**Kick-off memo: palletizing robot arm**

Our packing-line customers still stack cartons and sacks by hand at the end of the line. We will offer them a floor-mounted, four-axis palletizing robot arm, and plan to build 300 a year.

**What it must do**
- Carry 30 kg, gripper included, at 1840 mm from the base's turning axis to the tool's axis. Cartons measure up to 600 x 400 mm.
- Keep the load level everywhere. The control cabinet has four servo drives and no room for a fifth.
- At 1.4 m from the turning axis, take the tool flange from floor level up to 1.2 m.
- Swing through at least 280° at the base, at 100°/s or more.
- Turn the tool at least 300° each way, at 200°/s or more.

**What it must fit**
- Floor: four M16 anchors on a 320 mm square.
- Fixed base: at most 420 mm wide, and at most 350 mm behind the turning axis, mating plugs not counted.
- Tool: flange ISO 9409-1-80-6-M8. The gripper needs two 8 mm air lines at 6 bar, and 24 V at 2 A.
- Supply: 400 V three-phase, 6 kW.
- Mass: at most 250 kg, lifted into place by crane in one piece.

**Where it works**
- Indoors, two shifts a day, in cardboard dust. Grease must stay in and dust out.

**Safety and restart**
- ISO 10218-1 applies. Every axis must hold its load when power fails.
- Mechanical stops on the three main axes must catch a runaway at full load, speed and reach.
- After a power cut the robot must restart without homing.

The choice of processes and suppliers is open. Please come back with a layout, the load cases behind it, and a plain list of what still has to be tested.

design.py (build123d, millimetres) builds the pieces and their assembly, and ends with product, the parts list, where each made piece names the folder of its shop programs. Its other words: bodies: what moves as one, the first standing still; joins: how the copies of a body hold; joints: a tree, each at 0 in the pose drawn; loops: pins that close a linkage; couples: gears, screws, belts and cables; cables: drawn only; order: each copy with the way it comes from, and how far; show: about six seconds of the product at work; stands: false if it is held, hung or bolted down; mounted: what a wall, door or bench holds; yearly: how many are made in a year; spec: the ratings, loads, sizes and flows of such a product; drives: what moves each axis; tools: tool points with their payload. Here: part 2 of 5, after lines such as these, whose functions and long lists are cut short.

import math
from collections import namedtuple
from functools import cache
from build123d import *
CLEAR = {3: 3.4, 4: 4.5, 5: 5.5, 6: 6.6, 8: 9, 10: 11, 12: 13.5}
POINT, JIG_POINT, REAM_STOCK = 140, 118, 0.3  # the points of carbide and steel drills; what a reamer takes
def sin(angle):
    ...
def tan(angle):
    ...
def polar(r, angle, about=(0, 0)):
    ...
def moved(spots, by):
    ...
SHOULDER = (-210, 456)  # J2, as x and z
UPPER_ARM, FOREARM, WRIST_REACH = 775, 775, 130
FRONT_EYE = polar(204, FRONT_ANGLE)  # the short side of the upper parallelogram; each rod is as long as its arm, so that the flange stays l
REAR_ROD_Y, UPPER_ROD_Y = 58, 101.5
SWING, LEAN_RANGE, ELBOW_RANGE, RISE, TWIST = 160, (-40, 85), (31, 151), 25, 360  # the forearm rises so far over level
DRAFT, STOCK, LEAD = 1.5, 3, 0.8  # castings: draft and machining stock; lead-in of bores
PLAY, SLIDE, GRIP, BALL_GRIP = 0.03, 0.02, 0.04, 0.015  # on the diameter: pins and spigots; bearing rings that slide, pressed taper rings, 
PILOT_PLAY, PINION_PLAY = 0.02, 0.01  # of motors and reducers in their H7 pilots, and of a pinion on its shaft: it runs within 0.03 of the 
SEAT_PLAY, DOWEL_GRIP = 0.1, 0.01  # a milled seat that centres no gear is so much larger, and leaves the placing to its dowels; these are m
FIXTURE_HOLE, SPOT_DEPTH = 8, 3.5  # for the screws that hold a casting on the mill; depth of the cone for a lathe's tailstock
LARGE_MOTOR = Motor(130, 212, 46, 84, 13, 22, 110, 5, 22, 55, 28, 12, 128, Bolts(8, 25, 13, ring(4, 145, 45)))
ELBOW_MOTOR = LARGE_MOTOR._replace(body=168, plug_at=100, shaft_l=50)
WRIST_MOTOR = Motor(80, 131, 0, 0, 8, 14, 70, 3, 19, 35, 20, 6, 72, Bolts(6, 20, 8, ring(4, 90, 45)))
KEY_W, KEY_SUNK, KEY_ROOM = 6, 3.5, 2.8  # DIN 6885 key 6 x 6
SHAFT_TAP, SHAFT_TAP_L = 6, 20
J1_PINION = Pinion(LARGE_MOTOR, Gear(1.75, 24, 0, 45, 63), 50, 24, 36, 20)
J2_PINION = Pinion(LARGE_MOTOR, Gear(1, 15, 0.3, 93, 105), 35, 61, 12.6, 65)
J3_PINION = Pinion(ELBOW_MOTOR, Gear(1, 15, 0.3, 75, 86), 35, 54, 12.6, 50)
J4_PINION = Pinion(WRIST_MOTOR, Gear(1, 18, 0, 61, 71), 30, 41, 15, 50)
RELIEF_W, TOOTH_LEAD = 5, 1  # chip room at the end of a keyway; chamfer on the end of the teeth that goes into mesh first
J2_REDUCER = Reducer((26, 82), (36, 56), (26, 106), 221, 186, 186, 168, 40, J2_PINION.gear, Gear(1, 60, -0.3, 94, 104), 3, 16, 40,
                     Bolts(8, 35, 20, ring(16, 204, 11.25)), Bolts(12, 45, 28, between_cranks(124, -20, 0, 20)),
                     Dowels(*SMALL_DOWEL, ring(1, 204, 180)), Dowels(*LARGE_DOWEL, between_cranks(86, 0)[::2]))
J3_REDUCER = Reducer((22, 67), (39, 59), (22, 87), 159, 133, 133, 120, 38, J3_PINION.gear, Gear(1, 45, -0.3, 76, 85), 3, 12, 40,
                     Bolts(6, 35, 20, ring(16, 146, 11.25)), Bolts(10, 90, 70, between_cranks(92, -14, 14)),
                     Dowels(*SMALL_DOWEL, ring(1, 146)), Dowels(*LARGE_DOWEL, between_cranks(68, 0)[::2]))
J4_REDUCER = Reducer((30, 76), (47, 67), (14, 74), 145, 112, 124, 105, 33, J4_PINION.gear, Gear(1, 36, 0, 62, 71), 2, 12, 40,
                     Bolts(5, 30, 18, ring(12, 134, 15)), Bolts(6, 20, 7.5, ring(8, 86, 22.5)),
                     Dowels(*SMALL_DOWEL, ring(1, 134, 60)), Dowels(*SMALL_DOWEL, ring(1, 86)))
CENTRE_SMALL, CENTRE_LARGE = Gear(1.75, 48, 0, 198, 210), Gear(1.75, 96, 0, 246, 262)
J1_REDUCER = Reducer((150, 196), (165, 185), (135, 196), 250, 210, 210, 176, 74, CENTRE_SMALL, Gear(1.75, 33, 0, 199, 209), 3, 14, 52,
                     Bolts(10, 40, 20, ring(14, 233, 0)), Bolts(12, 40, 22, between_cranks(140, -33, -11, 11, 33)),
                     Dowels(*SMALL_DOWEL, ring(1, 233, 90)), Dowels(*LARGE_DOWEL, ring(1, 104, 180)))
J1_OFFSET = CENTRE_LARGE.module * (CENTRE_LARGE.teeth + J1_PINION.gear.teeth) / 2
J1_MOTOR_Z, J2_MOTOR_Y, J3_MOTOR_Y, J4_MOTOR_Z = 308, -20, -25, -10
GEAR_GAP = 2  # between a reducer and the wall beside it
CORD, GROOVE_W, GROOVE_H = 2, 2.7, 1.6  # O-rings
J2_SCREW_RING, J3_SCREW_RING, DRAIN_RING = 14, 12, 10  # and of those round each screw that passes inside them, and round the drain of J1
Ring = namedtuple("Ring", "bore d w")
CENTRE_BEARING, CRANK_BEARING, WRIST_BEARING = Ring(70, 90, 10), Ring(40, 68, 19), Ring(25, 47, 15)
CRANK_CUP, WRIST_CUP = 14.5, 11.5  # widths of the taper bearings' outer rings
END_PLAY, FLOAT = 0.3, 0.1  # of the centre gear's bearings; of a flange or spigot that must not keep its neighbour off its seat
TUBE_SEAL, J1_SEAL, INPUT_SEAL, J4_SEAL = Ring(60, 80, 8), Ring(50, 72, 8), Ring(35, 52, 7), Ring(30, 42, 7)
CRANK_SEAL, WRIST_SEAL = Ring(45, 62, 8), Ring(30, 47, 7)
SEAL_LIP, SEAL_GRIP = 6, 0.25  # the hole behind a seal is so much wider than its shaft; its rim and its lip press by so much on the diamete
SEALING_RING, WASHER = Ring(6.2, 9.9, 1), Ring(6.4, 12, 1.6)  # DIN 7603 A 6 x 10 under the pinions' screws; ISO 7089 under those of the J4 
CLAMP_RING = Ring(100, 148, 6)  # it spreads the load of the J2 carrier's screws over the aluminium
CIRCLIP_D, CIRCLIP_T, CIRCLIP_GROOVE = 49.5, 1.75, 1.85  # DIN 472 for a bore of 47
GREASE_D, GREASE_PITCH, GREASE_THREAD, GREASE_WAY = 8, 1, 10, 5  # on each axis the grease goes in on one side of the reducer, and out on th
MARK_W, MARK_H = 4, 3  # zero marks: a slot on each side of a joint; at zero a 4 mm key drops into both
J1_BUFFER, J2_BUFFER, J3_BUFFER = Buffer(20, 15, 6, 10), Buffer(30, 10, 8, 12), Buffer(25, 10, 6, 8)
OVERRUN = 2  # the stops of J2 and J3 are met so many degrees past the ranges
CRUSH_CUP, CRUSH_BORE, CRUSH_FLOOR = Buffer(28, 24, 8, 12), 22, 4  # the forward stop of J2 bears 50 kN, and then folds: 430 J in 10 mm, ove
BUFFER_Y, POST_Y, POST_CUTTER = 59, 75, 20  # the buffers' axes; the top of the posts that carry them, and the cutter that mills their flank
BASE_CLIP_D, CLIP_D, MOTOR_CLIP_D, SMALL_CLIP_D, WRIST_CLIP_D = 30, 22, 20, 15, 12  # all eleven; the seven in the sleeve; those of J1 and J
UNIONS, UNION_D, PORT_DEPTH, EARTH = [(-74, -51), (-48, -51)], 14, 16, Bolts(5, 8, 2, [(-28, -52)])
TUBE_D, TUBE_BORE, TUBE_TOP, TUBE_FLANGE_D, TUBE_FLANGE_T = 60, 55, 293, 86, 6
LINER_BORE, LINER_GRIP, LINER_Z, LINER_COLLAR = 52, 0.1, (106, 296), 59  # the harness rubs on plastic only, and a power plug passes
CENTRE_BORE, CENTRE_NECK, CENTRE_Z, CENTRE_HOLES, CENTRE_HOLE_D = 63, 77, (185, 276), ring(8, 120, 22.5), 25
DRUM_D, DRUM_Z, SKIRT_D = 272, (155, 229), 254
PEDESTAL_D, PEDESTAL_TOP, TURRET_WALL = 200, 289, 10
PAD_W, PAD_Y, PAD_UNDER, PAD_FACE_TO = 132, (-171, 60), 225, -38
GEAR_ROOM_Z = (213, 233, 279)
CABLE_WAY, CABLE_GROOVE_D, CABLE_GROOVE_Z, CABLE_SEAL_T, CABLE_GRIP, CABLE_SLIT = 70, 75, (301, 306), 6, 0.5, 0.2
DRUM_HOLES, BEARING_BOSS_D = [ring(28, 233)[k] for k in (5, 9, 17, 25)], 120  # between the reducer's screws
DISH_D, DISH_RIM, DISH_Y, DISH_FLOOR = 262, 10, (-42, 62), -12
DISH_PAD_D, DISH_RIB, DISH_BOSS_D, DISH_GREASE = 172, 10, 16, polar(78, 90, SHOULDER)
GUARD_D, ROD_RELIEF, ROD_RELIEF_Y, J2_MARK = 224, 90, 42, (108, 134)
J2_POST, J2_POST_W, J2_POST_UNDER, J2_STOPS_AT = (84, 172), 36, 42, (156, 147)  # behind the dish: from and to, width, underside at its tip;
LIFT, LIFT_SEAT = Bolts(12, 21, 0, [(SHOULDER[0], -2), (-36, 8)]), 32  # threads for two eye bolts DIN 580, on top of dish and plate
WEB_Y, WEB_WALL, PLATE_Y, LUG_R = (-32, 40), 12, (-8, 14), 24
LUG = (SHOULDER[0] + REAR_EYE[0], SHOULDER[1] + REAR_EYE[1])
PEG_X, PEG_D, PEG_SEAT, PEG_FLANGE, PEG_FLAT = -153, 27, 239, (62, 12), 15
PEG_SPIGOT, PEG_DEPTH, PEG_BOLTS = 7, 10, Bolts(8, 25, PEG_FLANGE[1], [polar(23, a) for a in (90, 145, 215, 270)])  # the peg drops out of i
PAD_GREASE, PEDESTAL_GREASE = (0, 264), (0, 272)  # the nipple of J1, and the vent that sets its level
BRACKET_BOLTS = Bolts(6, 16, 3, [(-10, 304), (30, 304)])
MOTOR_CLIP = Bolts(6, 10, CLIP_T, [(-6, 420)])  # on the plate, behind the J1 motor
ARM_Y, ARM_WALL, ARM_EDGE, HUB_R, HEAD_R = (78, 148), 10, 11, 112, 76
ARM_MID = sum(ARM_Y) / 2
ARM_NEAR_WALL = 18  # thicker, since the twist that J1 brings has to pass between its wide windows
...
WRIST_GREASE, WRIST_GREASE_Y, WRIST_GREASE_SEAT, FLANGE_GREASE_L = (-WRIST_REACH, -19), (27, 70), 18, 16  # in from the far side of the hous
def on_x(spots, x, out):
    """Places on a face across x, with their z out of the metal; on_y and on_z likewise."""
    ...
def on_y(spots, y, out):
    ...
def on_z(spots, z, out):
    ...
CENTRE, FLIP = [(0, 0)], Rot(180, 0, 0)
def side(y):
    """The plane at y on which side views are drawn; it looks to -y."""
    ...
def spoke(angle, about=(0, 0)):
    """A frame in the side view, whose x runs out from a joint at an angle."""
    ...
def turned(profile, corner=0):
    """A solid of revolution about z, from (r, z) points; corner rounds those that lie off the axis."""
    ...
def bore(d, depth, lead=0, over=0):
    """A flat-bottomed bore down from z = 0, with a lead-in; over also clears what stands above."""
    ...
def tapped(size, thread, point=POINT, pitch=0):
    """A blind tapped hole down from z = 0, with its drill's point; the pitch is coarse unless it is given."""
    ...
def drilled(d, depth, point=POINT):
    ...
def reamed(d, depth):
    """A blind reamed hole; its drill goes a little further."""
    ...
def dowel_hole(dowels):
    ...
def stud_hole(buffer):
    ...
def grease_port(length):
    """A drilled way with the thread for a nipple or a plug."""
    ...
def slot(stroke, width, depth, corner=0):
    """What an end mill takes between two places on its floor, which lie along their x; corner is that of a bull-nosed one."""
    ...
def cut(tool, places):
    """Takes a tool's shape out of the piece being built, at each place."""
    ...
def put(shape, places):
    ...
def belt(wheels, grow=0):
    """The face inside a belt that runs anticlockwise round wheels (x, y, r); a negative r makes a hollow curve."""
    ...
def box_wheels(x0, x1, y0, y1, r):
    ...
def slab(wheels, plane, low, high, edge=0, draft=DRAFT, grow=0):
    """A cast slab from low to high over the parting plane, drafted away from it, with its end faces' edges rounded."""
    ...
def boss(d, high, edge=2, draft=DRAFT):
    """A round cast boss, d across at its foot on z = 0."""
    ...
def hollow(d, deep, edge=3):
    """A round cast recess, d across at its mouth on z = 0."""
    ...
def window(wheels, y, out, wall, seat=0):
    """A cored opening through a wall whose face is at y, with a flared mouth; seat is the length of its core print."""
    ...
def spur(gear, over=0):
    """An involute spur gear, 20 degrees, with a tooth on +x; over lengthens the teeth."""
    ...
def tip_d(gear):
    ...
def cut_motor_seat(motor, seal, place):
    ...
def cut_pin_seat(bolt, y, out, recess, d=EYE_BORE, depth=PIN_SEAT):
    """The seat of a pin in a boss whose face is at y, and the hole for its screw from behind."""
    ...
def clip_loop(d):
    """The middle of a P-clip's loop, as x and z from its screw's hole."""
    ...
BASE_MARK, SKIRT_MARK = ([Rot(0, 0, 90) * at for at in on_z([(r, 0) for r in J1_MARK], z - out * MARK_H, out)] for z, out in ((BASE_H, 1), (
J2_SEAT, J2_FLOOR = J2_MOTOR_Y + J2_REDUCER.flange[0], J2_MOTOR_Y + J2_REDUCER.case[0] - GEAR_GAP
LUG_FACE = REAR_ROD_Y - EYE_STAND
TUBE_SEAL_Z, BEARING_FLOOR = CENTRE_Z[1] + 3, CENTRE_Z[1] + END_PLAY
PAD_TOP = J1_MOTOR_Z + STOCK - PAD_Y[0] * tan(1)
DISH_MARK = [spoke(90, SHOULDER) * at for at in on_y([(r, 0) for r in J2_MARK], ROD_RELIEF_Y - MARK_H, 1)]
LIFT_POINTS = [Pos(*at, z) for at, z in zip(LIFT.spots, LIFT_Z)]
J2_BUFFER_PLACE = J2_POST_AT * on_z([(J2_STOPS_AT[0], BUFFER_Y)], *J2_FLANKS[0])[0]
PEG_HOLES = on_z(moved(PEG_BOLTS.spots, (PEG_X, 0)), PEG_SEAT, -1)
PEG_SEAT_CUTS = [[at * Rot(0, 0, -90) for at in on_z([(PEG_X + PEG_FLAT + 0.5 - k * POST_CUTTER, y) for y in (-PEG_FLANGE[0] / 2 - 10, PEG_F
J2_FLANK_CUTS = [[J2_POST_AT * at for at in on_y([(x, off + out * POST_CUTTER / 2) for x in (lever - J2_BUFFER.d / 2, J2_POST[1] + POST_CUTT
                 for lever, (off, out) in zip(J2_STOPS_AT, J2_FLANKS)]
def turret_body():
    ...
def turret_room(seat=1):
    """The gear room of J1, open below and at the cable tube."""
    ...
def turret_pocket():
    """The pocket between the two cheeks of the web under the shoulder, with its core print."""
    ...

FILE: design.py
def make_turret():
    bearing = CENTRE_Z[1] - CENTRE_BEARING.w + 1
    j1_seat, j2_seat = on_z([(0, -J1_OFFSET)], J1_MOTOR_Z, 1)[0], on_y([SHOULDER], J2_MOTOR_Y, -1)[0]
    with BuildPart() as turret:
        add(turret_body())
        add(turret_room(), mode=Mode.SUBTRACT)
        add(turret_pocket(), mode=Mode.SUBTRACT)
        # from below: the J1 reducer, the centre gear's bearing, the seals of tube and cables, and the stop peg
        split(bisect_by=Plane.XY.offset(DRUM_Z[0]))
        cut(bore(SKIRT_D - 2, J1_REDUCER.flange[1] - DRUM_Z[0]), on_z(CENTRE, DRUM_Z[0], -1))
        cut(bore(J1_REDUCER.far_side_d, GEAR_ROOM_Z[0] - J1_REDUCER.flange[1], LEAD), on_z(CENTRE, J1_REDUCER.flange[1], -1))
        cut(tapped(J1_REDUCER.case_bolts.size, J1_REDUCER.case_bolts.thread), on_z(J1_REDUCER.case_bolts.spots, J1_REDUCER.flange[1], -1))
        cut(bore(FIXTURE_HOLE, 50), on_z(DRUM_HOLES, J1_REDUCER.flange[1], -1))
        cut(bore(BEARING_BOSS_D, 2 * STOCK), on_z(CENTRE, bearing, 1))
        cut(bore(CENTRE_BEARING.d + SLIDE, BEARING_FLOOR - bearing, LEAD), on_z(CENTRE, bearing, -1))
        cut(bore(TUBE_SEAL.d, TUBE_SEAL_Z + TUBE_SEAL.w - BEARING_FLOOR, LEAD), on_z(CENTRE, BEARING_FLOOR, -1))
        cut(bore(CABLE_WAY, PAD_TOP + 1 - TUBE_SEAL_Z), on_z(CENTRE, TUBE_SEAL_Z, -1))
        cut(bore(CABLE_GROOVE_D, CABLE_GROOVE_Z[1] - CABLE_GROOVE_Z[0]), on_z(CENTRE, CABLE_GROOVE_Z[0], -1))
        add([slot(stroke, POST_CUTTER, 2 * STOCK) for stroke in PEG_SEAT_CUTS], mode=Mode.SUBTRACT)
        cut(bore(PEG_D, PEG_DEPTH, LEAD), on_z([(PEG_X, 0)], PEG_SEAT, -1))
        cut(dowel_hole(J1_REDUCER.case_dowels), on_z(J1_REDUCER.case_dowels.spots, J1_REDUCER.flange[1], -1))
        add(slot(SKIRT_MARK, MARK_W, 2 * MARK_H), mode=Mode.SUBTRACT)
        # from above: the J1 motor and the eye bolts
        with Locations((0, PAD_FACE_TO, J1_MOTOR_Z)):
            Box(PAD_W + 8, 2 * J1_OFFSET, 10, align=(Align.CENTER, Align.MAX, Align.MIN), mode=Mode.SUBTRACT)
        cut_motor_seat(LARGE_MOTOR, J1_SEAL, j1_seat)
        cut(tapped(LARGE_MOTOR.bolts.size, LARGE_MOTOR.bolts.thread), [j1_seat * Pos(*at) for at in LARGE_MOTOR.bolts.spots])
        cut(bore(LIFT_SEAT, 3 * STOCK), [at * FLIP for at in LIFT_POINTS])
        cut(tapped(LIFT.size, LIFT.thread), LIFT_POINTS)
        # from the far side: the J2 reducer, the stops' post, the rod pin and the cable bracket
        cut(bore(GUARD_D, POST_Y - J2_SEAT), on_y([SHOULDER], POST_Y, 1))
        with Locations((SHOULDER[0], ROD_RELIEF_Y, SHOULDER[1] + ROD_RELIEF)):  # the rear rod passes here when the arm leans far out
            Box(DISH_D, 30, 50, align=(Align.CENTER, Align.MIN, Align.MIN), mode=Mode.SUBTRACT)
        cut(bore(J2_REDUCER.motor_side_d, J2_SEAT - J2_FLOOR, LEAD), on_y([SHOULDER], J2_SEAT, 1))
        cut(tapped(J2_REDUCER.case_bolts.size, J2_REDUCER.case_bolts.thread), on_y(moved(J2_REDUCER.case_bolts.spots, SHOULDER), J2_SEAT, 1))
        cut(dowel_hole(J2_REDUCER.case_dowels), on_y(moved(J2_REDUCER.case_dowels.spots, SHOULDER), J2_SEAT, 1))
        add([slot(DISH_MARK, MARK_W, 2 * MARK_H), *[slot(stroke, POST_CUTTER, POST_Y) for stroke in J2_FLANK_CUTS]], mode=Mode.SUBTRACT)
        cut(bore(2 * LUG_R, 2 * STOCK), on_y([LUG], LUG_FACE, -1))
        cut_pin_seat(LUG_BOLT, LUG_FACE, 1, LUG_RECESS)
        cut(tapped(BRACKET_BOLTS.size, BRACKET_BOLTS.thread), on_y(BRACKET_BOLTS.spots, PAD_Y[1], 1))
        cut(bore(GREASE_D, 2 * TURRET_WALL), on_y([PEDESTAL_GREASE], PEDESTAL_D / 2, 1))
        # from the near side: the J2 motor, the grease ports and the cable clip
        cut(bore(DISH_PAD_D, 2 * STOCK), on_y([SHOULDER], J2_MOTOR_Y, 1))
        cut_motor_seat(LARGE_MOTOR, INPUT_SEAL, j2_seat)
        cut(tapped(LARGE_MOTOR.bolts.size, LARGE_MOTOR.bolts.thread), [j2_seat * Pos(*at) for at in LARGE_MOTOR.bolts.spots])
        cut(bore(GREASE_D, 30), on_y([DISH_GREASE], J2_MOTOR_Y, -1) + on_y([PAD_GREASE], PAD_Y[0], -1))
        cut(tapped(MOTOR_CLIP.size, MOTOR_CLIP.thread), on_y(MOTOR_CLIP.spots, PLATE_Y[0], -1))
        # in a jig: the threads of the buffer and of the peg's screws
        cut(stud_hole(J2_BUFFER), [J2_BUFFER_PLACE])
        cut(tapped(PEG_BOLTS.size, PEG_BOLTS.thread, JIG_POINT), PEG_HOLES)
    return turret.part


# ---- Upper arm
ELBOW = (0, UPPER_ARM)
J2_FACE, J3_FACE = J2_MOTOR_Y + J2_REDUCER.carrier[1], J3_MOTOR_Y + J3_REDUCER.carrier[1]
HUB_FLOOR, HUB_CAST_FLOOR = J2_FACE + J2_REDUCER.carrier_bolts.grip - CLAMP_RING.w, ARM_MID + STOCK
SCREW_RINGS = ((J2_SCREW_RING, on_y(J2_REDUCER.carrier_bolts.spots, J2_FACE, -1)), (J3_SCREW_RING, on_y(moved(J3_REDUCER.carrier_bolts.spots, ELBOW), J3_FACE, -1)))
ARM_DOWELS = on_y(J2_REDUCER.carrier_dowels.spots, J2_FACE, -1) + on_y(moved(J3_REDUCER.carrier_dowels.spots, ELBOW), J3_FACE, -1)
COVER_Y = ARM_Y[1] - COVER_T
MARKS = ((LOWER_LUG[0] + LUG_RIM / 2, LOWER_LUG[2]), (UPPER_ARM - UPPER_LUG[0] - LUG_RIM / 2, UPPER_LUG[2]))
TAIL_AT = spoke(J2_POST_ANGLE - LEAN_RANGE[1] - OVERRUN) * Pos(0, 0, -TAIL_OFF)
CRUSH_CUP_AT = TAIL_AT * Pos(J2_STOPS_AT[1], BUFFER_Y, 0)
EAR_AT = spoke(OPEN + 90 - ELBOW_RANGE[1] - OVERRUN, ELBOW)
# The flanks of the two lugs, the ear and the tail are milled with the carriers' seats: the frame of each, the way that it looks, from and to
ARM_FLANKS = ((spoke(90 - LUG_FLANK), -1, *LOWER_LUG[:2]), (spoke(270 - LUG_FLANK, ELBOW), -1, *UPPER_LUG[:2]), (EAR_AT, 1, J3_BUFFERS_AT[1] - J3_BUFFER.d / 2, J3_BUFFERS_AT[1] + J3_BUFFER.d))
ARM_FLANK_CUTS = [[frame * at for at in on_y([(x, out * POST_CUTTER / 2) for x in ends], FLANK_Y, -1)] for frame, out, *ends in ARM_FLANKS]
TAIL_CUT = [TAIL_AT * at for at in on_y([(J2_STOPS_AT[1] + s * (CRUSH_CUP.d + 2), POST_CUTTER / 2) for s in (-1, 1)], TAIL_Y[1] - 1, -1)]
EAR_FLAT_CUT = [EAR_AT * at * Rot(0, 0, 90) for at in on_y([(EAR_FLAT + POST_CUTTER / 2, s * HEAD_R / 2) for s in (-1, 1)], EAR_FLAT_Y, 1)]
ROD_FLAT_CUT = [spoke(90, ELBOW) * at for at in on_y([(z, -ROD_FLAT - POST_CUTTER / 2) for z in (-HEAD_R / 2, HEAD_R / 2)], ROD_FLAT_Y, -1)]
ARM_WAYS = [(on_y([(x, z)], face, -1), y - face) for (z, x, y, _), face in zip(ARM_OUTLETS, (J2_FACE, J3_FACE))]
ARM_PORTS = [(on_x([(y, z)], rim - abs(y - ARM_MID) * tan(DRAFT), 1)[0], rim - x + 1) for z, x, y, rim in ARM_OUTLETS]


def sector(inner, outer, inset, corner):
    """The outline of a sector about +z with round corners, its edges set in, for any growth."""
    def outline(grow):
        gap = inset - grow
        arc = lambda r, a: Edge.make_three_point_arc(*(polar(r, 90 + t * (a - math.degrees(math.asin(gap / r)))) for t in (-1, 0, 1)))
        low, high = arc(inner + gap, LUG_ANGLE), arc(outer - gap, LUG_ANGLE)
        face = Face(Wire([high, Edge.make_line(high @ 1, low @ 1), low, Edge.make_line(low @ 0, high @ 0)]))
        return face.fillet_2d(corner + grow, face.vertices())
    return outline


def stop_lug(inner, outer, top):
    with BuildPart() as lug:
        add(slab(sector(inner, outer, 0, 7), side(ARM_Y[0] + 1), 0, ARM_Y[0] + 1 - top, 3, 3))
        add(slab(sector(inner, outer, LUG_RIM, 6), side(top - 1), -LUG_POCKET - 1, 0, 3, 4), mode=Mode.SUBTRACT)
    return lug.part


def stop_finger(wheels, tip, back):
    """It reaches across to the post on the next link; its outline holds at the buffers' axes."""
    return slab(wheels, side(ARM_MID), ARM_MID - back, ARM_MID - tip, 3, grow=(ARM_MID - BUFFER_Y) * tan(DRAFT))


def tail():
    tip, foot, back = TAIL_Y
    with BuildPart() as part:
        add(slab(TAIL_WEB, side(ARM_MID), ARM_MID - back - 1, ARM_MID - foot, grow=4 * TAIL_BLEND))
        add(stop_finger(TAIL, tip, ARM_MID))
        fillet(part.faces().filter_by(Plane.XZ).sort_by(Axis.Y)[1].inner_wires()[0].edges(), TAIL_BLEND)
        add(slab(TAIL_WEB, side(ARM_MID), ARM_MID - back, ARM_MID - tip + 4, 3), mode=Mode.INTERSECT)
    return part.part


def ear():
    with BuildPart() as part:
        put(stop_finger(EAR, *EAR_Y), [EAR_AT])
        cut(hollow(HEAD_BOSS_D - 2, HEAD_BOSS_Y - EAR_Y[0]), on_y([ELBOW], EAR_Y[0], -1))
    return part.part


@cache
def upper_arm_body():
    with BuildPart() as arm:
        add(slab(ARM, side(ARM_MID), ARM_MID - ARM_Y[1], ARM_MID - ARM_Y[0], ARM_EDGE))
        add(stop_lug(*LOWER_LUG))
        put(stop_lug(*UPPER_LUG), [Pos(0, 0, UPPER_ARM) * Rot(0, 180, 0)])
        fillet([e for foot in arm.faces().sort_by(SortBy.AREA).filter_by(Plane.XZ)[-2:].sort_by(Axis.Y)[0].inner_wires() for e in foot.edges()], 3)
        put(boss(HEAD_BOSS_D + 2, ARM_Y[0] - HEAD_BOSS_Y + 6), on_y([ELBOW], ARM_Y[0] + 6, -1))
        put(tail(), [TAIL_AT])
        add(ear())
        cut(hollow(J2_REDUCER.carrier_d - 2 * STOCK, J2_FACE - ARM_Y[0] - STOCK), on_y(CENTRE, ARM_Y[0], -1))
        cut(hollow(HUB_POCKET_D, ARM_Y[1] - HUB_CAST_FLOOR), on_y(CENTRE, ARM_Y[1], 1))
        cut(hollow(J3_REDUCER.carrier_d - 2 * STOCK, ARM_Y[1] - STUB_Y - STOCK), on_y([ELBOW], ARM_Y[1], 1))
    return arm.part


def upper_arm_windows(seat=0):
    return [window(box_wheels(x - w / 2, x + w / 2, z - h / 2, z + h / 2, WINDOW_R), y, out, wall, seat)
            for windows, y, out, wall in ((ARM_WINDOWS, ARM_Y[0], -1, ARM_NEAR_WALL), (ARM_FAR_WINDOWS, ARM_Y[1], 1, ARM_WALL)) for x, z, w, h in windows]


@cache
def upper_arm_room():
    half = ARM_Y[1] - ARM_MID
    with BuildPart() as room:
        add(slab(ARM, side(ARM_MID), ARM_WALL - half, half - ARM_NEAR_WALL, 5, grow=-ARM_WALL))
        cut(bore(2 * HUB_R - 8, 100), on_y(CENTRE, ARM_Y[1], 1))
        cut(bore(2 * HEAD_R, 100), on_y([ELBOW], ARM_Y[1], 1))
    return room.part


def make_upper_arm():
    hub_bolts, head_bolts = J2_REDUCER.carrier_bolts, J3_REDUCER.carrier_bolts
    with BuildPart() as arm:
        add(upper_arm_body())
        add([upper_arm_room(), *upper_arm_windows()], mode=Mode.SUBTRACT)
        cut(bore(FIXTURE_HOLE, ARM_Y[1] - ARM_Y[0]), on_y(ARM_HOLES, ARM_Y[1], 1))
        # from the near side: the seats of the two carriers with their dowels and grease ways, the flat for the rear rod, the stops' flanks and the zero marks
        cut(bore(J2_REDUCER.carrier_d + SEAT_PLAY, J2_FACE - ARM_Y[0], LEAD), on_y(CENTRE, ARM_Y[0], -1))
        cut(bore(J3_REDUCER.carrier_d + SEAT_PLAY, J3_FACE - HEAD_BOSS_Y, LEAD), on_y([ELBOW], HEAD_BOSS_Y, -1))
        cut(bore(*PINION_ROOM), on_y(CENTRE, J2_FACE, -1) + on_y([ELBOW], J3_FACE, -1))
        cut(bore(CLEAR[hub_bolts.size], hub_bolts.grip), on_y(hub_bolts.spots, J2_FACE, -1))
        cut(bore(CLEAR[head_bolts.size], head_bolts.grip), on_y(moved(head_bolts.spots, ELBOW), J3_FACE, -1))
        cut(dowel_hole(J2_REDUCER.carrier_dowels), ARM_DOWELS)
        for d, places in SCREW_RINGS:
            cut(bore(d + 2 * CORD, GROOVE_H), places)
        for places, depth in ARM_WAYS:
            cut(drilled(GREASE_WAY, depth), places)
        add(slot(ROD_FLAT_CUT, POST_CUTTER, ROD_FLAT_Y - HEAD_BOSS_Y + 1), mode=Mode.SUBTRACT)
        add([slot(TAIL_CUT, POST_CUTTER, POST_Y, TAIL_CORNER), *[slot(stroke, POST_CUTTER, POST_Y) for stroke in ARM_FLANK_CUTS]], mode=Mode.SUBTRACT)
        for z, y in MARKS:
            with Locations((0, y, z)):
                Box(MARK_W, 2 * MARK_H, LUG_RIM + 6, mode=Mode.SUBTRACT)
        # from the far side: the clamp ring's seat, the cover's recess, the stub shaft's register, the cable clips and the flat for the upper rod
        cut(bore(CLAMP_RING.d + 2, ARM_Y[1] - HUB_FLOOR), on_y(CENTRE, HUB_FLOOR, -1))
        cut(bore(COVER_D + 1, COVER_T), on_y(CENTRE, ARM_Y[1], 1))
        cut(tapped(COVER_BOLTS.size, COVER_BOLTS.thread), on_y(COVER_BOLTS.spots, COVER_Y, 1))
        cut(bore(J3_REDUCER.carrier_d + SEAT_PLAY, ARM_Y[1] - STUB_Y, LEAD), on_y([ELBOW], ARM_Y[1], 1))
        cut(bore(ARM_CLIPS.size, ARM_WALL + 1), on_y(ARM_CLIPS.spots, ARM_Y[1], 1))
        add(slot(EAR_FLAT_CUT, POST_CUTTER, ARM_Y[1]), mode=Mode.SUBTRACT)
        # in a jig: the crush cup's thread and the grease outlets
        cut(stud_hole(CRUSH_CUP), [CRUSH_CUP_AT])
        for place, length in ARM_PORTS:
            cut(grease_port(length), [place])
    return arm.part


# ---- Forearm
TIP = (-FOREARM, 0)
J3_SEAT, J3_FLOOR = J3_MOTOR_Y + J3_REDUCER.flange[0], J3_MOTOR_Y + J3_REDUCER.case[0] - GEAR_GAP
FORE_SLOPE = math.degrees(math.asin((ROOT_R - TIP_R) / FOREARM))
J3_PORT_L = ROOT_R - J3_REDUCER.motor_side_d / 2 + 3
J3_PORT = spoke(J3_GREASE) * on_x([(J3_FLOOR, 0)], ROOT_R, 1)[0]
ROOT_MARK = [spoke(270) * at for at in on_y([(r, 0) for r in J3_MARK], FORE_W / 2 - MARK_H, 1)]

ROOT_CLIP_AT = spoke(FORE_SLOPE) * Pos(0, 0, ROOT_R) * Rot(-DRAFT, 0, 0) * Pos(*ROOT_CLIP.spots[0]) * Rot(0, 0, 90)
INLET_CLIP_AT = Pos(INLET[0], INLET_CLIP_Y, INLET[1]) * Rot(-DRAFT, 0, 180) * Pos(-clip_loop(CLIP_D)[0], 0, -clip_loop(CLIP_D)[1])
SIDE_CLIP_AT, OUTLET_CLIP_AT = on_y([SIDE_CLIP], FORE_W / 2, 1)[0] * Rot(0, 0, -90), on_y([OUTLET_CLIP], OUTLET_BOSS[1], 1)[0] * Rot(0, 0, 90)
J3_FLANKS = ((CLOSED, 1), (OPEN, -1))  # the spoke of each flank's buffers, and the way that it looks
J3_BUFFERS = [spoke(angle) * on_z([(x, BUFFER_Y)], -out * J3_BUFFER.h, out)[0] for x, (angle, out) in zip(J3_BUFFERS_AT, (*J3_FLANKS, J3_FLANKS[1]))]
J3_FLANK_CUTS = [[spoke(angle) * at for at in on_y([(x, out * (POST_CUTTER / 2 - J3_BUFFER.h)) for x in (J3_POST[0] - 12, J3_POST[1] + 12)], J3_POST_FOOT, 1)] for angle, out in J3_FLANKS]


def j3_post_outline(r=5):
    corner = lambda x, angle, out: (*polar(J3_BUFFER.h - STOCK + r, angle - out * 90, polar(x, angle)), r)
    inner, outer = J3_POST[0] + r, J3_POST[1] - r
    return [corner(inner, *J3_FLANKS[1]), corner(outer, *J3_FLANKS[1]), corner(outer, *J3_FLANKS[0]), corner(inner, *J3_FLANKS[0])]


@cache
def forearm_body():
    half = FORE_W / 2
    with BuildPart() as arm:
        add(slab(FORE, side(0), -half, -ROOT_Y))
        with BuildSketch() as ramp:  # the near face steps up to the motor's rim
            Polygon((-2 * FOREARM, -half), (-2 * FOREARM, 2 * ROOT_Y), (2 * ROOT_R, 2 * ROOT_Y), (2 * ROOT_R, ROOT_Y), (ROOT_RAMP[1], ROOT_Y), (ROOT_RAMP[0], -half), align=None)
            fillet([v for v in ramp.vertices() if ROOT_RAMP[0] - 1 < v.X < 0], 120)
        extrude(amount=2 * ROOT_R, both=True, mode=Mode.SUBTRACT)
        fillet([e for e in arm.edges() if abs(e.center().Y) > half - 1 and abs(e.tangent_at(0.4).Z) < 0.9999], FORE_EDGE)
        add(slab(j3_post_outline(), side(half - 1), half - 1 - POST_Y, 0, 3, 1))
        (x, y, z), (width, depth, top) = INLET_CLIP_AT.position, INLET_POST
        add(slab(box_wheels(x - width + 8, x + 8, z - depth, z, 3), side(half - 1), half - 1 - top, 0, 2, grow=(y - half + 1) * tan(DRAFT)))
        put(boss(OUTLET_BOSS[0], OUTLET_BOSS[1] - half + 1), on_y([OUTLET_CLIP], half - 1, 1))
        fillet([e for foot in arm.faces().filter_by(Plane.XZ).sort_by(SortBy.AREA)[-2:].sort_by(Axis.Y)[-1].inner_wires() for e in foot.edges() if e.center().X < -J3_POST[1] - 10], 3)
        cut(hollow(RECESS_D - 2 * STOCK, J3_MOTOR_Y - ROOT_Y - STOCK), on_y(CENTRE, ROOT_Y, -1))
        cut(hollow(FLANGE_ROOM_D - 2 * STOCK, half - J3_SEAT - STOCK), on_y(CENTRE, half, 1))
        cut(hollow(J3_REDUCER.motor_side_d - 2 * STOCK, J3_SEAT + STOCK - 1), on_y(CENTRE, J3_SEAT + STOCK, 1))
    return arm.part


def forearm_windows(seat=0):
    r = WINDOW_R
    outlines = [[(x1 + r, r - h1, r), (x0 - r, r - h0, r), (x0 - r, h0 - r, r), (x1 + r, h1 - r, r)] for x0, x1, h0, h1 in FORE_WINDOWS]
    return [window(wheels, out * FORE_W / 2, out, FORE_WALL, seat) for wheels in outlines for out in (-1, 1)]


@cache
def forearm_room():
    half = FORE_W / 2 - FORE_WALL
    corners = [(x - way * 10, up * (ROOT_R + (x - way * 10) * sin(FORE_SLOPE) - FORE_WALL - 10), 10)
               for x, way, up in ((FORE_ROOM[1], -1, -1), (FORE_ROOM[0], 1, -1), (FORE_ROOM[0], 1, 1), (FORE_ROOM[1], -1, 1))]
    with BuildPart() as room:
        add(slab(corners, side(0), -half, half, 4))
        cut(slab([(ROOT_R - 10, 0, J3_POST_RIB / 2), (J3_POST[1], 0, J3_POST_RIB / 2)], side(0), -half - 1, half + 1, draft=-DRAFT), [spoke((CLOSED + OPEN) / 2)])
    return room.part


def make_forearm():
    half, seat = FORE_W / 2, on_y(CENTRE, J3_MOTOR_Y, -1)[0]
    with BuildPart() as arm:
        add(forearm_body())
        add([forearm_room(), *forearm_windows()], mode=Mode.SUBTRACT)
        # from the near side: the J3 motor, the ports and the holes for valves and clamps
        cut(bore(RECESS_D, J3_MOTOR_Y - ROOT_Y), on_y(CENTRE, ROOT_Y, -1))
        cut_motor_seat(ELBOW_MOTOR, INPUT_SEAL, seat)
        cut(tapped(ELBOW_MOTOR.bolts.size, ELBOW_MOTOR.bolts.thread), [seat * Pos(*at) for at in ELBOW_MOTOR.bolts.spots])
        for d, spots, depth in ((FORE_HOLE, FORE_HOLES, FORE_W), (TOOL_SOCKET_D, [TOOL_SOCKET], FORE_WALL + 1), (UNION_D, AIR_PORTS, FORE_WALL + 1)):
            cut(bore(d, depth), on_y(spots, -half, -1))
        # from the far side: the J3 reducer, the wrist's bearings, the cables' holes and clips, the stops' post and the zero mark
        cut(bore(FLANGE_ROOM_D, half - J3_SEAT), on_y(CENTRE, half, 1))
        cut(bore(J3_REDUCER.motor_side_d, J3_SEAT - J3_FLOOR, LEAD), on_y(CENTRE, J3_SEAT, 1))
        cut(tapped(J3_REDUCER.case_bolts.size, J3_REDUCER.case_bolts.thread), on_y(J3_REDUCER.case_bolts.spots, J3_SEAT, 1))
        cut(bore(WRIST_BEARING.d - GRIP, half + 1, LEAD), on_y([TIP], half, 1) + on_y([TIP], -half, -1))
        cut(bore(CIRCLIP_D, CIRCLIP_GROOVE), [at for out in (1, -1) for at in on_y([TIP], out * (WRIST_BEARING_Y - CIRCLIP_T), -out)])
        cut(bore(GROMMET_D, FORE_WALL + 1), on_y([INLET, OUTLET], half, 1))
        cut(bore(ROOT_CLIP.size, FORE_WALL + 1), [SIDE_CLIP_AT])
        cut(tapped(ROOT_CLIP.size, ROOT_CLIP.thread), [OUTLET_CLIP_AT])
        cut(dowel_hole(J3_REDUCER.case_dowels), on_y(J3_REDUCER.case_dowels.spots, J3_SEAT, 1))
        add([slot(ROOT_MARK, MARK_W, 2 * MARK_H), *[slot(stroke, POST_CUTTER, POST_Y) for stroke in J3_FLANK_CUTS]], mode=Mode.SUBTRACT)
        # in a jig: the threads of the buffers and two cable clips, and the grease inlet
        cut(stud_hole(J3_BUFFER), J3_BUFFERS)
        cut(tapped(ROOT_CLIP.size, ROOT_CLIP.thread, JIG_POINT), [ROOT_CLIP_AT, INLET_CLIP_AT])
        cut(grease_port(J3_PORT_L), [J3_PORT])
    return arm.part


# ---- Bell crank, about J3
CUP_SEAT = STUB_BEARINGS + CRANK_BEARING.w - CRANK_CUP
CRANK_BOSSES = ((REAR_BOLT, REAR_ROD_Y + EYE_STAND), (FRONT_BOLT, UPPER_ROD_Y + EYE_STAND))
RISE_FACE = RISE_PEG_Y[1] - RISE_SEAT
CRANK_BACKS = (CRANK_RIB_Y, CRANK_Y[1], CRANK_RIB_Y)  # the far ends of the rear boss, the front boss and the peg's socket


@cache
def crank_body():
    half = CRANK_Y[1] - CRANK_MID
    with BuildPart() as crank:
        add(slab(CRANK, side(CRANK_MID), -half, half, 3))
        for y, low, high in ((CRANK_Y[0] - 1, CRANK_WEB / 2 - half - 1, 0), (CRANK_Y[1] + 1, 0, half + 1 - CRANK_WEB / 2)):
            add(slab(CRANK_POCKET, side(y), low, high, 3, 4), mode=Mode.SUBTRACT)
        for y, out in zip(CRANK_HUB_Y, (-1, 1)):
            put(boss(2 * CRANK_HUB_R, abs(y - CRANK_MID) + STOCK * (out > 0), 3), on_y(CENTRE, CRANK_MID, out))
        fillet([e for e in crank.edges().filter_by(GeomType.CIRCLE) if abs(e.radius - CRANK_HUB_R) < 1 and abs(abs(e.center().Y - CRANK_MID) - half) < 0.1], 2)
        for (bolt, face), back in zip((*CRANK_BOSSES, (RISE_BOLT, RISE_FACE)), CRANK_BACKS):
            put(boss(2 * CRANK_BOSS_R, CRANK_MID - face + STOCK, draft=REAR_BOSS_TAPER if bolt is REAR_BOLT else DRAFT), on_y(bolt.spots, CRANK_MID, -1))
            put(boss(2 * CRANK_BOSS_R, back - CRANK_MID), on_y(bolt.spots, CRANK_MID, 1))
        for bolt in (REAR_BOLT, RISE_BOLT):
            add(slab([(0, 0, CRANK_RIB_R), (*bolt.spots[0], CRANK_RIB_R)], side(CRANK_MID), CRANK_MID - CRANK_RIB_Y, 0, 4))
        cut(hollow(CRANK_SEAL.bore + 2, CRANK_MID - CRANK_HUB_Y[0] - 3), on_y(CENTRE, CRANK_HUB_Y[0], -1))
        cut(hollow(CRANK_BEARING.d - 2 * STOCK, CRANK_HUB_Y[1] + STOCK - CRANK_MID - 3), on_y(CENTRE, CRANK_HUB_Y[1] + STOCK, 1))
    return crank.part


def make_bell_crank():
    with BuildPart() as crank:
        add(crank_body())
        cut(bore(FIXTURE_HOLE, CRANK_Y[1] - CRANK_Y[0]), on_y(CRANK_HOLES, CRANK_Y[1], 1))
        split(bisect_by=side(CRANK_HUB_Y[1]))
        cut(bore(CRANK_BEARING.d - GRIP, CRANK_HUB_Y[1] - CUP_SEAT, LEAD), on_y(CENTRE, CRANK_HUB_Y[1], 1))
        cut(bore(CAGE_ROOM, CUP_SEAT - STUB_BEARINGS), on_y(CENTRE, CUP_SEAT, 1))
        cut(bore(CRANK_SEAL.d, CRANK_SEAL.w + 1, LEAD), on_y(CENTRE, STUB_BEARINGS, 1))
        cut(bore(CRANK_SEAL.bore + SEAL_LIP, 20), on_y(CENTRE, STUB_BEARINGS, 1))
        cut(tapped(CAP_BOLTS.size, CAP_BOLTS.thread), on_y(CAP_BOLTS.spots, CRANK_HUB_Y[1], 1))
        for bolt, face in CRANK_BOSSES:
            cut(bore(2 * CRANK_BOSS_R, 2 * STOCK), on_y(bolt.spots, face, 1))
            cut_pin_seat(bolt, face, -1, CRANK_RECESS)
        cut(bore(2 * CRANK_BOSS_R + 2, 2 * STOCK), on_y(RISE_BOLT.spots, RISE_FACE, 1))
        cut_pin_seat(RISE_BOLT, RISE_FACE, -1, CRANK_RECESS, RISE_PEG_D, RISE_SEAT)
    return crank.part


# ---- Wrist housing
J4 = (-WRIST_REACH, 0)
HORN_FACE = UPPER_ROD_Y - EYE_STAND
HORN_BACK = HORN_FACE - PIN_SEAT - HORN_BOLT.grip + HORN_WASHER.w
J4_SEAT = J4_MOTOR_Z - J4_REDUCER.carrier[0]
MOTOR_POCKET = WRIST_MOTOR.frame + 4
ZERO_HOLE = [(J4[0] + x, -y) for x, y in J4_REDUCER.case_dowels.spots]  # at zero a pin drops through it into a hole in the reducer's case
WRIST_PORT = on_y([WRIST_GREASE], WRIST_GREASE_Y[1], 1)[0]
HORN_CLIP_AT = Pos(0, HORN_Y[1], 0) * Rot(HORN_DRAFT, 0, 0) * on_y(HORN_CLIP.spots, 0, 1)[0] * Rot(0, 0, 90)


@cache
def wrist_body():
    r, half = WRIST_H / 2, WRIST_W / 2
    with BuildPart() as wrist:
        add(slab(box_wheels(WRIST_NOSE, 3 * r, -half, half, WRIST_CORNER), Plane.XY, -r, r))
        with BuildSketch(side(0)):  # the cheeks end round about the pivot
            Rectangle(4 * r, 4 * r, align=(Align.MIN, Align.CENTER))
            Circle(r, mode=Mode.SUBTRACT)
        extrude(amount=WRIST_W, both=True, mode=Mode.SUBTRACT)
        fillet([e for e in wrist.edges() if abs(e.center().Z) > r / 2 and abs(e.tangent_at(0.5).Z) < 0.9 and (abs(e.center().Y) > 1 or e.center().X < -r)], WRIST_EDGE)
        with BuildPart(mode=Mode.PRIVATE) as horn:
            extrude(side(0) * belt([HORN_FOOT, (0, 0, r - 2), (*FRONT_EYE, HORN_R)]), amount=-2 * WRIST_W)
            with BuildSketch(Plane.YZ):
                top, lean = FRONT_EYE[1] + 2 * HORN_R, (FRONT_EYE[1] + 2 * HORN_R) * tan(HORN_DRAFT)
                Polygon((HORN_Y[0], -top), (HORN_Y[1] - lean, -top), (HORN_Y[1], 0), (HORN_Y[1] - lean, top), (HORN_Y[0] + lean, top), (HORN_Y[0], 0), align=None)
            extrude(amount=-2 * WRIST_NOSE, both=True, mode=Mode.INTERSECT)
            fillet([e for e in horn.edges() if abs(e.tangent_at(0.5).Y) < 0.5 and abs(e.center().Z) > 1], 3)
        add(horn.part)
        add(slab(box_wheels(*TUB, TUB_R), Plane.XY.offset(r + 1), TUB_FLOOR - r - 1, 0, 3), mode=Mode.SUBTRACT)
        add(slab(box_wheels(FORK_END + STOCK, 2 * r, STOCK - FORK_W / 2, FORK_W / 2 - STOCK, FORK_CORNER - 2), Plane.XY, -r - 1, r + 1, draft=-DRAFT), mode=Mode.SUBTRACT)
        cut(hollow(J4_REDUCER.carrier_d - 2 * STOCK, r + J4_SEAT - STOCK), on_z([J4], -r, -1))
    return wrist.part


def make_wrist_housing():
    r, bolts, seat = WRIST_H / 2, J4_REDUCER.carrier_bolts, on_z([J4], J4_MOTOR_Z, 1)[0]
    with BuildPart() as wrist:
        add(wrist_body())
        # from below: the fork and the J4 carrier
        extrude(belt(box_wheels(FORK_END, 2 * r, -FORK_W / 2, FORK_W / 2, FORK_CORNER)), amount=r + 1, both=True, mode=Mode.SUBTRACT)
        cut(bore(J4_REDUCER.carrier_d, r + J4_SEAT, LEAD), on_z([J4], -r, -1))
        cut(bore(CLEAR[bolts.size], 2 * r), [seat * Pos(*at) for at in bolts.spots])
        cut(bore(WRIST_MOTOR.bolts.size, 2 * r), [seat * Pos(*at) for at in WRIST_MOTOR.bolts.spots])
        cut(bore(FIXTURE_HOLE, 2 * r), on_z(TUB_DRAINS, -r, -1))
        cut(dowel_hole(J4_REDUCER.carrier_dowels), on_z(moved(J4_REDUCER.carrier_dowels.spots, J4), J4_SEAT, -1))
        cut(bore(J4_REDUCER.case_dowels.d, r + TUB_FLOOR + 2), on_z(ZERO_HOLE, -r, -1))
        cut(drilled(GREASE_WAY, WRIST_GREASE[1] - J4_SEAT), on_z([(J4[0], WRIST_GREASE_Y[0])], J4_SEAT, -1))
        # from above: the J4 motor
        with BuildSketch(Plane(seat)):
            RectangleRounded(MOTOR_POCKET, MOTOR_POCKET, 6)
        extrude(amount=TUB_FLOOR - J4_MOTOR_Z + 1, mode=Mode.SUBTRACT)
        cut_motor_seat(WRIST_MOTOR, J4_SEAL, seat)
        cut(bore(WASHER.d + 1, 20), on_z(moved(bolts.spots, J4), J4_SEAT + bolts.grip - WASHER.w, -1))
        # from the far side: the wrist pin, the rod pin and the grease inlet
        cut(bore(WRIST_PIN_FLANGE[0] + 2, HORN_Y[1] - WRIST_PIN_Y[1] + 1), on_y(CENTRE, WRIST_PIN_Y[1], -1))
        cut(bore(WRIST_SEAL.bore, WRIST_PIN_Y[1], LEAD), on_y(CENTRE, WRIST_PIN_Y[1], 1))
        cut(bore(WRIST_BEARING.bore, 2 - WRIST_PIN_Y[0]), on_y(CENTRE, 0, 1))
        cut(drilled(WRIST_BEARING.bore - REAM_STOCK, 3 - WRIST_PIN_Y[0]), on_y(CENTRE, 0, 1))
        cut(bore(FIXTURE_HOLE, HORN_Y[1] - HORN_Y[0]), on_y(HORN_HOLES, HORN_Y[1], 1))
        cut(tapped(WRIST_PIN_BOLTS.size, WRIST_PIN_BOLTS.thread), on_y(WRIST_PIN_BOLTS.spots, WRIST_PIN_Y[1], 1))
        cut(bore(2 * HORN_R + 2, 2 * STOCK), on_y([FRONT_EYE], HORN_FACE, -1))
        cut(bore(EYE_BORE, PIN_SEAT, LEAD), on_y([FRONT_EYE], HORN_FACE, 1))
        cut(bore(WRIST_GREASE_SEAT, HORN_Y[1]), [WRIST_PORT * FLIP])
        cut(tapped(GREASE_D, GREASE_THREAD, pitch=GREASE_PITCH), [WRIST_PORT])
        cut(drilled(GREASE_WAY, WRIST_GREASE_Y[1] - WRIST_GREASE_Y[0]), [WRIST_PORT])
        # from the near side: the seat of the rod pin's washer
        cut(bore(HORN_RECESS, 2 * STOCK), on_y([FRONT_EYE], HORN_BACK, 1))
        # in a jig: the thread for the cable clip
        cut(tapped(HORN_CLIP.size, HORN_CLIP.thread, point=JIG_POINT), [HORN_CLIP_AT])
    return wrist.part


# ---- Turned pieces; each has its half section as (r, z) points
def pinion_sections(p):
    """A pinion's outside, and its bore for the motor's shaft with the keyway's chip room."""
    m, g = p.motor, p.gear
    mouth, relief = m.pilot_h + 1, m.key_at + m.key
    sleeve, neck, tip, r = p.sleeve / 2, p.neck / 2, tip_d(g) / 2, (m.shaft + PINION_PLAY) / 2
    outside = [(sleeve - 0.5, mouth), (sleeve, mouth + 0.5), (sleeve, p.sleeve_to - 3), (sleeve - 1, p.sleeve_to), (neck + 1, p.sleeve_to), (neck, p.sleeve_to + 1),
               (neck, g.z0 - 1), (neck + 1, g.z0), (tip, g.z0), (tip, g.z1 - TOOTH_LEAD), (tip - TOOTH_LEAD, g.z1)]
    room = m.shaft / 2 + KEY_ROOM + 0.7
    inside = [(r + 0.5, mouth), (r, mouth + 0.5), (r, relief), (room, relief), (room, relief + RELIEF_W), (r, relief + RELIEF_W), (r, m.shaft_l),
              (CLEAR[SHAFT_TAP] / 2, m.shaft_l), (CLEAR[SHAFT_TAP] / 2, g.z1)]
    return outside, inside


def cut_teeth(gear):
    with BuildPart() as gaps:
        with Locations((0, 0, gear.z0 - 1)):
            Cylinder(tip_d(gear) / 2 + 1, gear.z1 - gear.z0 + 2, align=(Align.CENTER, Align.CENTER, Align.MIN))
        add(spur(gear._replace(z0=gear.z0 - 1, z1=gear.z1 + 1), 0.2), mode=Mode.SUBTRACT)
    add(gaps.part, mode=Mode.SUBTRACT)


def pinion(p):
    outside, inside = pinion_sections(p)
    with BuildPart() as part:
        add(turned(outside + inside[::-1]))
        cut_teeth(p.gear)
        with Locations((0, 0, p.motor.key_at + p.motor.key)):
            Box(p.motor.shaft / 2 + KEY_ROOM, KEY_W, p.motor.shaft_l, align=(Align.MIN, Align.CENTER, Align.MAX), mode=Mode.SUBTRACT)
    return part.part


def make_j1_pinion():
    return pinion(J1_PINION)


def make_j2_pinion():
    return pinion(J2_PINION)


def make_j3_pinion():
    return pinion(J3_PINION)


def make_j4_pinion():
    return pinion(J4_PINION)


# On the bench, with the mesh in view, the gear is pressed into the reducer's bearing, which a sleeve backs up through the reducer's bore; the upper bearing slides into the turret
CENTRE_JOURNAL = CENTRE_BEARING.bore + BALL_GRIP


def centre_gear_section():
    (low, high), r, neck = CENTRE_Z, CENTRE_JOURNAL / 2, CENTRE_NECK / 2
    rims = [(neck, CENTRE_SMALL.z0 - 1), (neck + 1, CENTRE_SMALL.z0), (tip_d(CENTRE_SMALL) / 2 - TOOTH_LEAD, CENTRE_SMALL.z0), (tip_d(CENTRE_SMALL) / 2, CENTRE_SMALL.z0 + TOOTH_LEAD),
            (tip_d(CENTRE_SMALL) / 2, CENTRE_SMALL.z1), (neck + 1, CENTRE_SMALL.z1), (neck, CENTRE_SMALL.z1 + 1), (neck, CENTRE_LARGE.z0 - 1), (neck + 1, CENTRE_LARGE.z0),
            (tip_d(CENTRE_LARGE) / 2, CENTRE_LARGE.z0), (tip_d(CENTRE_LARGE) / 2, CENTRE_LARGE.z1), (neck + 1, CENTRE_LARGE.z1), (neck, CENTRE_LARGE.z1 + 1)]
    return [(r - LEAD, low), (r, low + LEAD), (r, low + CENTRE_BEARING.w), (neck, low + CENTRE_BEARING.w), *rims,
            (neck, high - CENTRE_BEARING.w), (r, high - CENTRE_BEARING.w), (r, high - LEAD), (r - LEAD, high)]


def make_centre_gear():
    with BuildPart() as gear:
        add(turned(centre_gear_section() + [(CENTRE_BORE / 2, z) for z in CENTRE_Z[::-1]]))
        cut_teeth(CENTRE_SMALL)
        cut_teeth(CENTRE_LARGE)
        cut(bore(CENTRE_HOLE_D, 20), on_z(CENTRE_HOLES, CENTRE_LARGE.z1, 1))
    return gear.part


TUBE_FOOT = J1_REDUCER.carrier[0] - TUBE_FLANGE_T


def cable_tube_sections():
    r, flange, inner, seat = TUBE_D / 2, (TUBE_FLANGE_D - PLAY) / 2, TUBE_BORE / 2, J1_REDUCER.carrier[0] - FLOAT
    return ([(flange - 0.5, TUBE_FOOT), (flange, TUBE_FOOT + 0.5), (flange, seat), (r, seat), (r, TUBE_TOP - 3), (r - 1, TUBE_TOP)],
            [(inner + LEAD, TUBE_FOOT), (inner, TUBE_FOOT + LEAD), (inner, TUBE_TOP - LEAD), (inner + LEAD, TUBE_TOP)])


def make_cable_tube():
    outside, inside = cable_tube_sections()
    return turned(outside + inside[::-1])


def cable_liner_sections():
    (low, high), r, collar, inner = LINER_Z, (TUBE_BORE + LINER_GRIP) / 2, LINER_COLLAR / 2, LINER_BORE / 2
    return ([(r - 0.3, low), (r, low + 2), (r, TUBE_TOP), (collar, TUBE_TOP), (collar, high)],
            [(inner + 0.5, low), (inner, low + 2), (inner, high - 3), (inner + 2, high)])


def make_cable_liner():
    outside, inside = cable_liner_sections()
    return turned(outside + inside[::-1])


PEG_L = PEG_SEAT - DRUM_Z[0]


def stop_peg_section():
    """The flange's seat lies on z = 0."""
    r, spigot, rim, under = PEG_D / 2, (PEG_D - PLAY) / 2, PEG_FLANGE[0] / 2, -PEG_FLANGE[1]
    return [(r - 1, -PEG_L), (r, 1 - PEG_L), (r, under - 1), (r + 1, under), (rim - 0.5, under), (rim, under + 0.5), (rim, 0), (spigot, 0), (spigot, PEG_SPIGOT - LEAD), (spigot - LEAD, PEG_SPIGOT)]


def make_stop_peg():
    with BuildPart() as peg:
        add(turned([(0, -PEG_L), *stop_peg_section(), (0, PEG_SPIGOT)]))
        split(bisect_by=Plane.YZ.offset(PEG_FLAT), keep=Keep.BOTTOM)
        cut(bore(CLEAR[PEG_BOLTS.size], PEG_FLANGE[1]), on_z(PEG_BOLTS.spots, 0, 1))
    return peg.part


RISE_PEG_L = RISE_PEG_Y[1] - RISE_PEG_Y[0]


def rise_peg_section():
    r, (d, h) = (RISE_PEG_D - PLAY) / 2, RISE_PEG_HEAD
    return [(d / 2 - 1, 0), (d / 2, 1), (d / 2, h), (r, h + 6), (r, RISE_PEG_L - LEAD), (r - LEAD, RISE_PEG_L)]


def make_rise_peg():
    with BuildPart() as peg:
        add(turned([(0, 0), *rise_peg_section(), (0, RISE_PEG_L)]))
        cut(tapped(RISE_BOLT.size, RISE_BOLT.thread), on_z(CENTRE, RISE_PEG_L, 1))
    return peg.part


def crush_cup_sections():
    r, stud, root, (h, end) = CRUSH_CUP.d / 2, CRUSH_CUP.stud / 2, CRUSH_CUP.stud / 2 - 0.9, (CRUSH_CUP.h, -CRUSH_CUP.stud_l)
    return ([(root, end), (stud, end + 0.9), (stud, -2.5), (root, -2.5), (root, 0), (r - 0.3, 0), (r, 0.3), (r, h - 0.3), (r - 0.3, h)],
            [(CRUSH_BORE / 2, h), (CRUSH_BORE / 2, CRUSH_FLOOR)])


def make_crush_cup():
    outside, inside = crush_cup_sections()
    return turned([(0, -CRUSH_CUP.stud_l), *outside, *inside, (0, CRUSH_FLOOR)])


def crank_shaft_section():
    flange, seal, seat = (J3_REDUCER.carrier_d - PLAY) / 2, CRANK_SEAL.bore / 2, (CRANK_BEARING.bore - SLIDE) / 2
    shoulder, end, thread = STUB_BEARINGS - STUB_Y, STUB_END - STUB_Y, LOCK_NUT.bore / 2
    relief = shoulder + 2 * CRANK_BEARING.w + STUB_SPACER - 3
    return [(flange - LEAD, 0), (flange, LEAD), (flange, STUB_FLANGE), (seal + 2, STUB_FLANGE), (seal, STUB_FLANGE + 2), (seal, shoulder - 1.5), (seal - 0.5, shoulder),
            (seat, shoulder), (seat, relief), (thread - 1.2, relief), (thread - 1.2, relief + 3), (thread, relief + 3), (thread, end - 1.2), (thread - 1.2, end)]


def make_crank_shaft():
    bolts = J3_REDUCER.carrier_bolts
    with BuildPart() as shaft:
        add(turned([(0, 0), *crank_shaft_section(), (0, STUB_END - STUB_Y)]))
        cut(bore(CLEAR[bolts.size], STUB_FLANGE), on_z(bolts.spots, STUB_FLANGE, 1))
    return shaft.part


CAP_SPIGOT = CRANK_HUB_Y[1] - CUP_SEAT - 2 * CRANK_CUP - STUB_SPACER - FLOAT
CAP_ROOM = STUB_END - CRANK_HUB_Y[1] + 2


def crank_cap_sections():
    spigot, r, dome = (CRANK_BEARING.d - GRIP - PLAY) / 2, CAP_D / 2, CAGE_ROOM / 2 + 3.5
    return ([(spigot - 0.5, -CAP_SPIGOT), (spigot, 0.5 - CAP_SPIGOT), (spigot, 0), (r, 0), (r, CAP_T - 1), (r - 1, CAP_T), (dome, CAP_T), (dome, CAP_ROOM + 1), (dome - 2, CAP_ROOM + 3)],
            [(CAGE_ROOM / 2, -CAP_SPIGOT), (CAGE_ROOM / 2, CAP_ROOM)])


def make_crank_cap():
    outside, inside = crank_cap_sections()
    with BuildPart() as cap:
        add(turned([*outside, (0, CAP_ROOM + 3), (0, CAP_ROOM), *inside[::-1]]))
        cut(bore(CLEAR[CAP_BOLTS.size], CAP_T), on_z(CAP_BOLTS.spots, CAP_T, 1))
    return cap.part


WRIST_SHOULDER = WRIST_BEARING_Y + WRIST_BEARING.w


def wrist_pin_section():
    seat, seal, (d, t) = (WRIST_BEARING.bore - SLIDE) / 2, (WRIST_SEAL.bore - SLIDE) / 2, WRIST_PIN_FLANGE
    end, face = WRIST_PIN_Y[0], WRIST_PIN_Y[1] + SHIM_T
    return [(seat - LEAD, end), (seat, end + LEAD), (seat, WRIST_SHOULDER), (seal - 0.5, WRIST_SHOULDER), (seal, WRIST_SHOULDER + 1.5), (seal, face), (d / 2, face), (d / 2, face + t - 1), (d / 2 - 1, face + t)]

def make_wrist_pin():
    top = WRIST_PIN_Y[1] + WRIST_PIN_BOLTS.grip
    with BuildPart() as pin:
        add(turned([(0, WRIST_PIN_Y[0]), *wrist_pin_section(), (0, top)]))
        cut(bore(CLEAR[WRIST_PIN_BOLTS.size], WRIST_PIN_FLANGE[1]), on_z(WRIST_PIN_BOLTS.spots, top, 1))
    return pin.part


WRIST_SPACER = Ring(WRIST_BEARING.bore + 0.1, WRIST_SEAL.bore, FORK_W / 2 - WRIST_SHOULDER)
CRANK_SPACER = Ring(58, CRANK_BEARING.d - 0.2, STUB_SPACER)
ROD_SPACER = Ring(EYE_BORE + 0.1, SPACER_D, SPACER_L)


def spacer_sections(size):
    r = size.d / 2
    return [(r - 0.3, 0), (r, 0.3), (r, size.w - 0.3), (r - 0.3, size.w)], [(size.bore / 2, 0), (size.bore / 2, size.w)]


def spacer(size):
    outside, inside = spacer_sections(size)
    return turned(outside + inside[::-1])


def make_wrist_spacer():
    return spacer(WRIST_SPACER)


def make_crank_spacer():
    return spacer(CRANK_SPACER)


def make_rod_spacer():
    return spacer(ROD_SPACER)


PIN_L = BALL_W + SPACER_L + PIN_SEAT - 0.5  # it stops short of its seat's floor, so that the screw clamps the ball


def rod_pin_section():
    r, (d, t) = (EYE_BORE - PLAY) / 2, PIN_HEAD
    return [(r - LEAD, -PIN_L), (r, LEAD - PIN_L), (r, 0), (d / 2, 0), (d / 2, t - 1), (d / 2 - 1, t)]


def make_rod_pin():
    with BuildPart() as pin:
        add(turned([(0, -PIN_L), *rod_pin_section(), (0, PIN_HEAD[1])]))
        cut(tapped(PIN_TAP, PIN_TAP_L), on_z(CENTRE, -PIN_L, -1))
        cut(drilled(CLEAR[PIN_TAP], PIN_RELIEF), on_z(CENTRE, -PIN_L, -1))
        cut(drilled(PIN_SOCKET[0], PIN_SOCKET[1] + 2), on_z(CENTRE, PIN_HEAD[1], 1))
        cut(hexagon(*PIN_SOCKET), on_z(CENTRE, PIN_HEAD[1], -1))
    return pin.part


def horn_washer_sections():
    """The screw's head bears on z = 0."""
    r, hole, cup, w = HORN_WASHER.d / 2, HORN_WASHER.bore / 2, EYE_BORE / 2 + 0.25, HORN_WASHER.w
    return [(r - 1.5, 0), (r, 1.5), (r, w - 0.3), (r - 0.3, w)], [(cup, w), (cup, HORN_BOLT.grip), (hole, HORN_BOLT.grip), (hole, 0)]


def make_horn_washer():
    outside, inside = horn_washer_sections()
    return turned(outside + inside)


def rod_end_section():
    r, thread, root = ROD_D / 2, ROD_THREAD / 2, ROD_THREAD / 2 - 1.1
    return [(root, 0), (thread, 1.1), (thread, ROD_THREAD_L - 3), (root, ROD_THREAD_L - 3), (root, ROD_THREAD_L), (r - 1.5, ROD_THREAD_L), (r, ROD_THREAD_L + 4)]


def make_rod():
    """Right-hand thread at z = 0, left-hand at the other end: turning it sets its length."""
    end = rod_end_section()
    return turned([(ROD_BORE / 2, 0), *end, *[(r, ROD_L - z) for r, z in reversed(end)], (ROD_BORE / 2, ROD_L)])


FLANGE_PORT = on_y([(0, FLANGE_FLOOR)], -J4_REDUCER.flange_d / 2, -1)[0]


def tool_flange_sections():
    r, step, pilot, seat = J4_REDUCER.flange_d / 2, FLANGE_STEP_D / 2, J4_REDUCER.far_side_d / 2, J4_REDUCER.flange[1]
    return ([(r - 0.5, seat), (r, seat + 0.5), (r, FLANGE_STEP - 1), (r - 1, FLANGE_STEP), (step, FLANGE_STEP), (step, FLANGE_FACE - 1), (step - 1, FLANGE_FACE)],
            [(pilot + LEAD, seat), (pilot, seat + LEAD), (pilot, FLANGE_FLOOR)])


def make_tool_flange():
    outside, inside = tool_flange_sections()
    bolts, (at, d, depth) = J4_REDUCER.case_bolts, TOOL_DOWEL
    with BuildPart() as flange:
        add(turned([*outside, (0, FLANGE_FACE), (0, FLANGE_FLOOR), *inside[::-1]]))
        cut(bore(CLEAR[bolts.size], bolts.grip), on_z(bolts.spots, FLANGE_STEP, 1))
        cut(bore(*TOOL_PILOT, LEAD), on_z(CENTRE, FLANGE_FACE, 1))
        cut(tapped(TOOL_BOLTS.size, TOOL_BOLTS.thread), on_z(TOOL_BOLTS.spots, FLANGE_FACE, 1))
        cut(reamed(d, depth), on_z([at], FLANGE_FACE, 1))
        cut(dowel_hole(J4_REDUCER.case_dowels), on_z(J4_REDUCER.case_dowels.spots, J4_REDUCER.flange[1], -1))
        cut(grease_port(FLANGE_GREASE_L), [FLANGE_PORT])
    return flange.part


# ---- Sheet pieces, flat on z = 0
def disc(d, t, holes):
    with BuildPart() as part:
        with BuildSketch():
            Circle(d / 2)
            for size, spots in holes:
                with Locations(*spots):
                    Circle(size / 2, mode=Mode.SUBTRACT)
        extrude(amount=t)
    return part.part
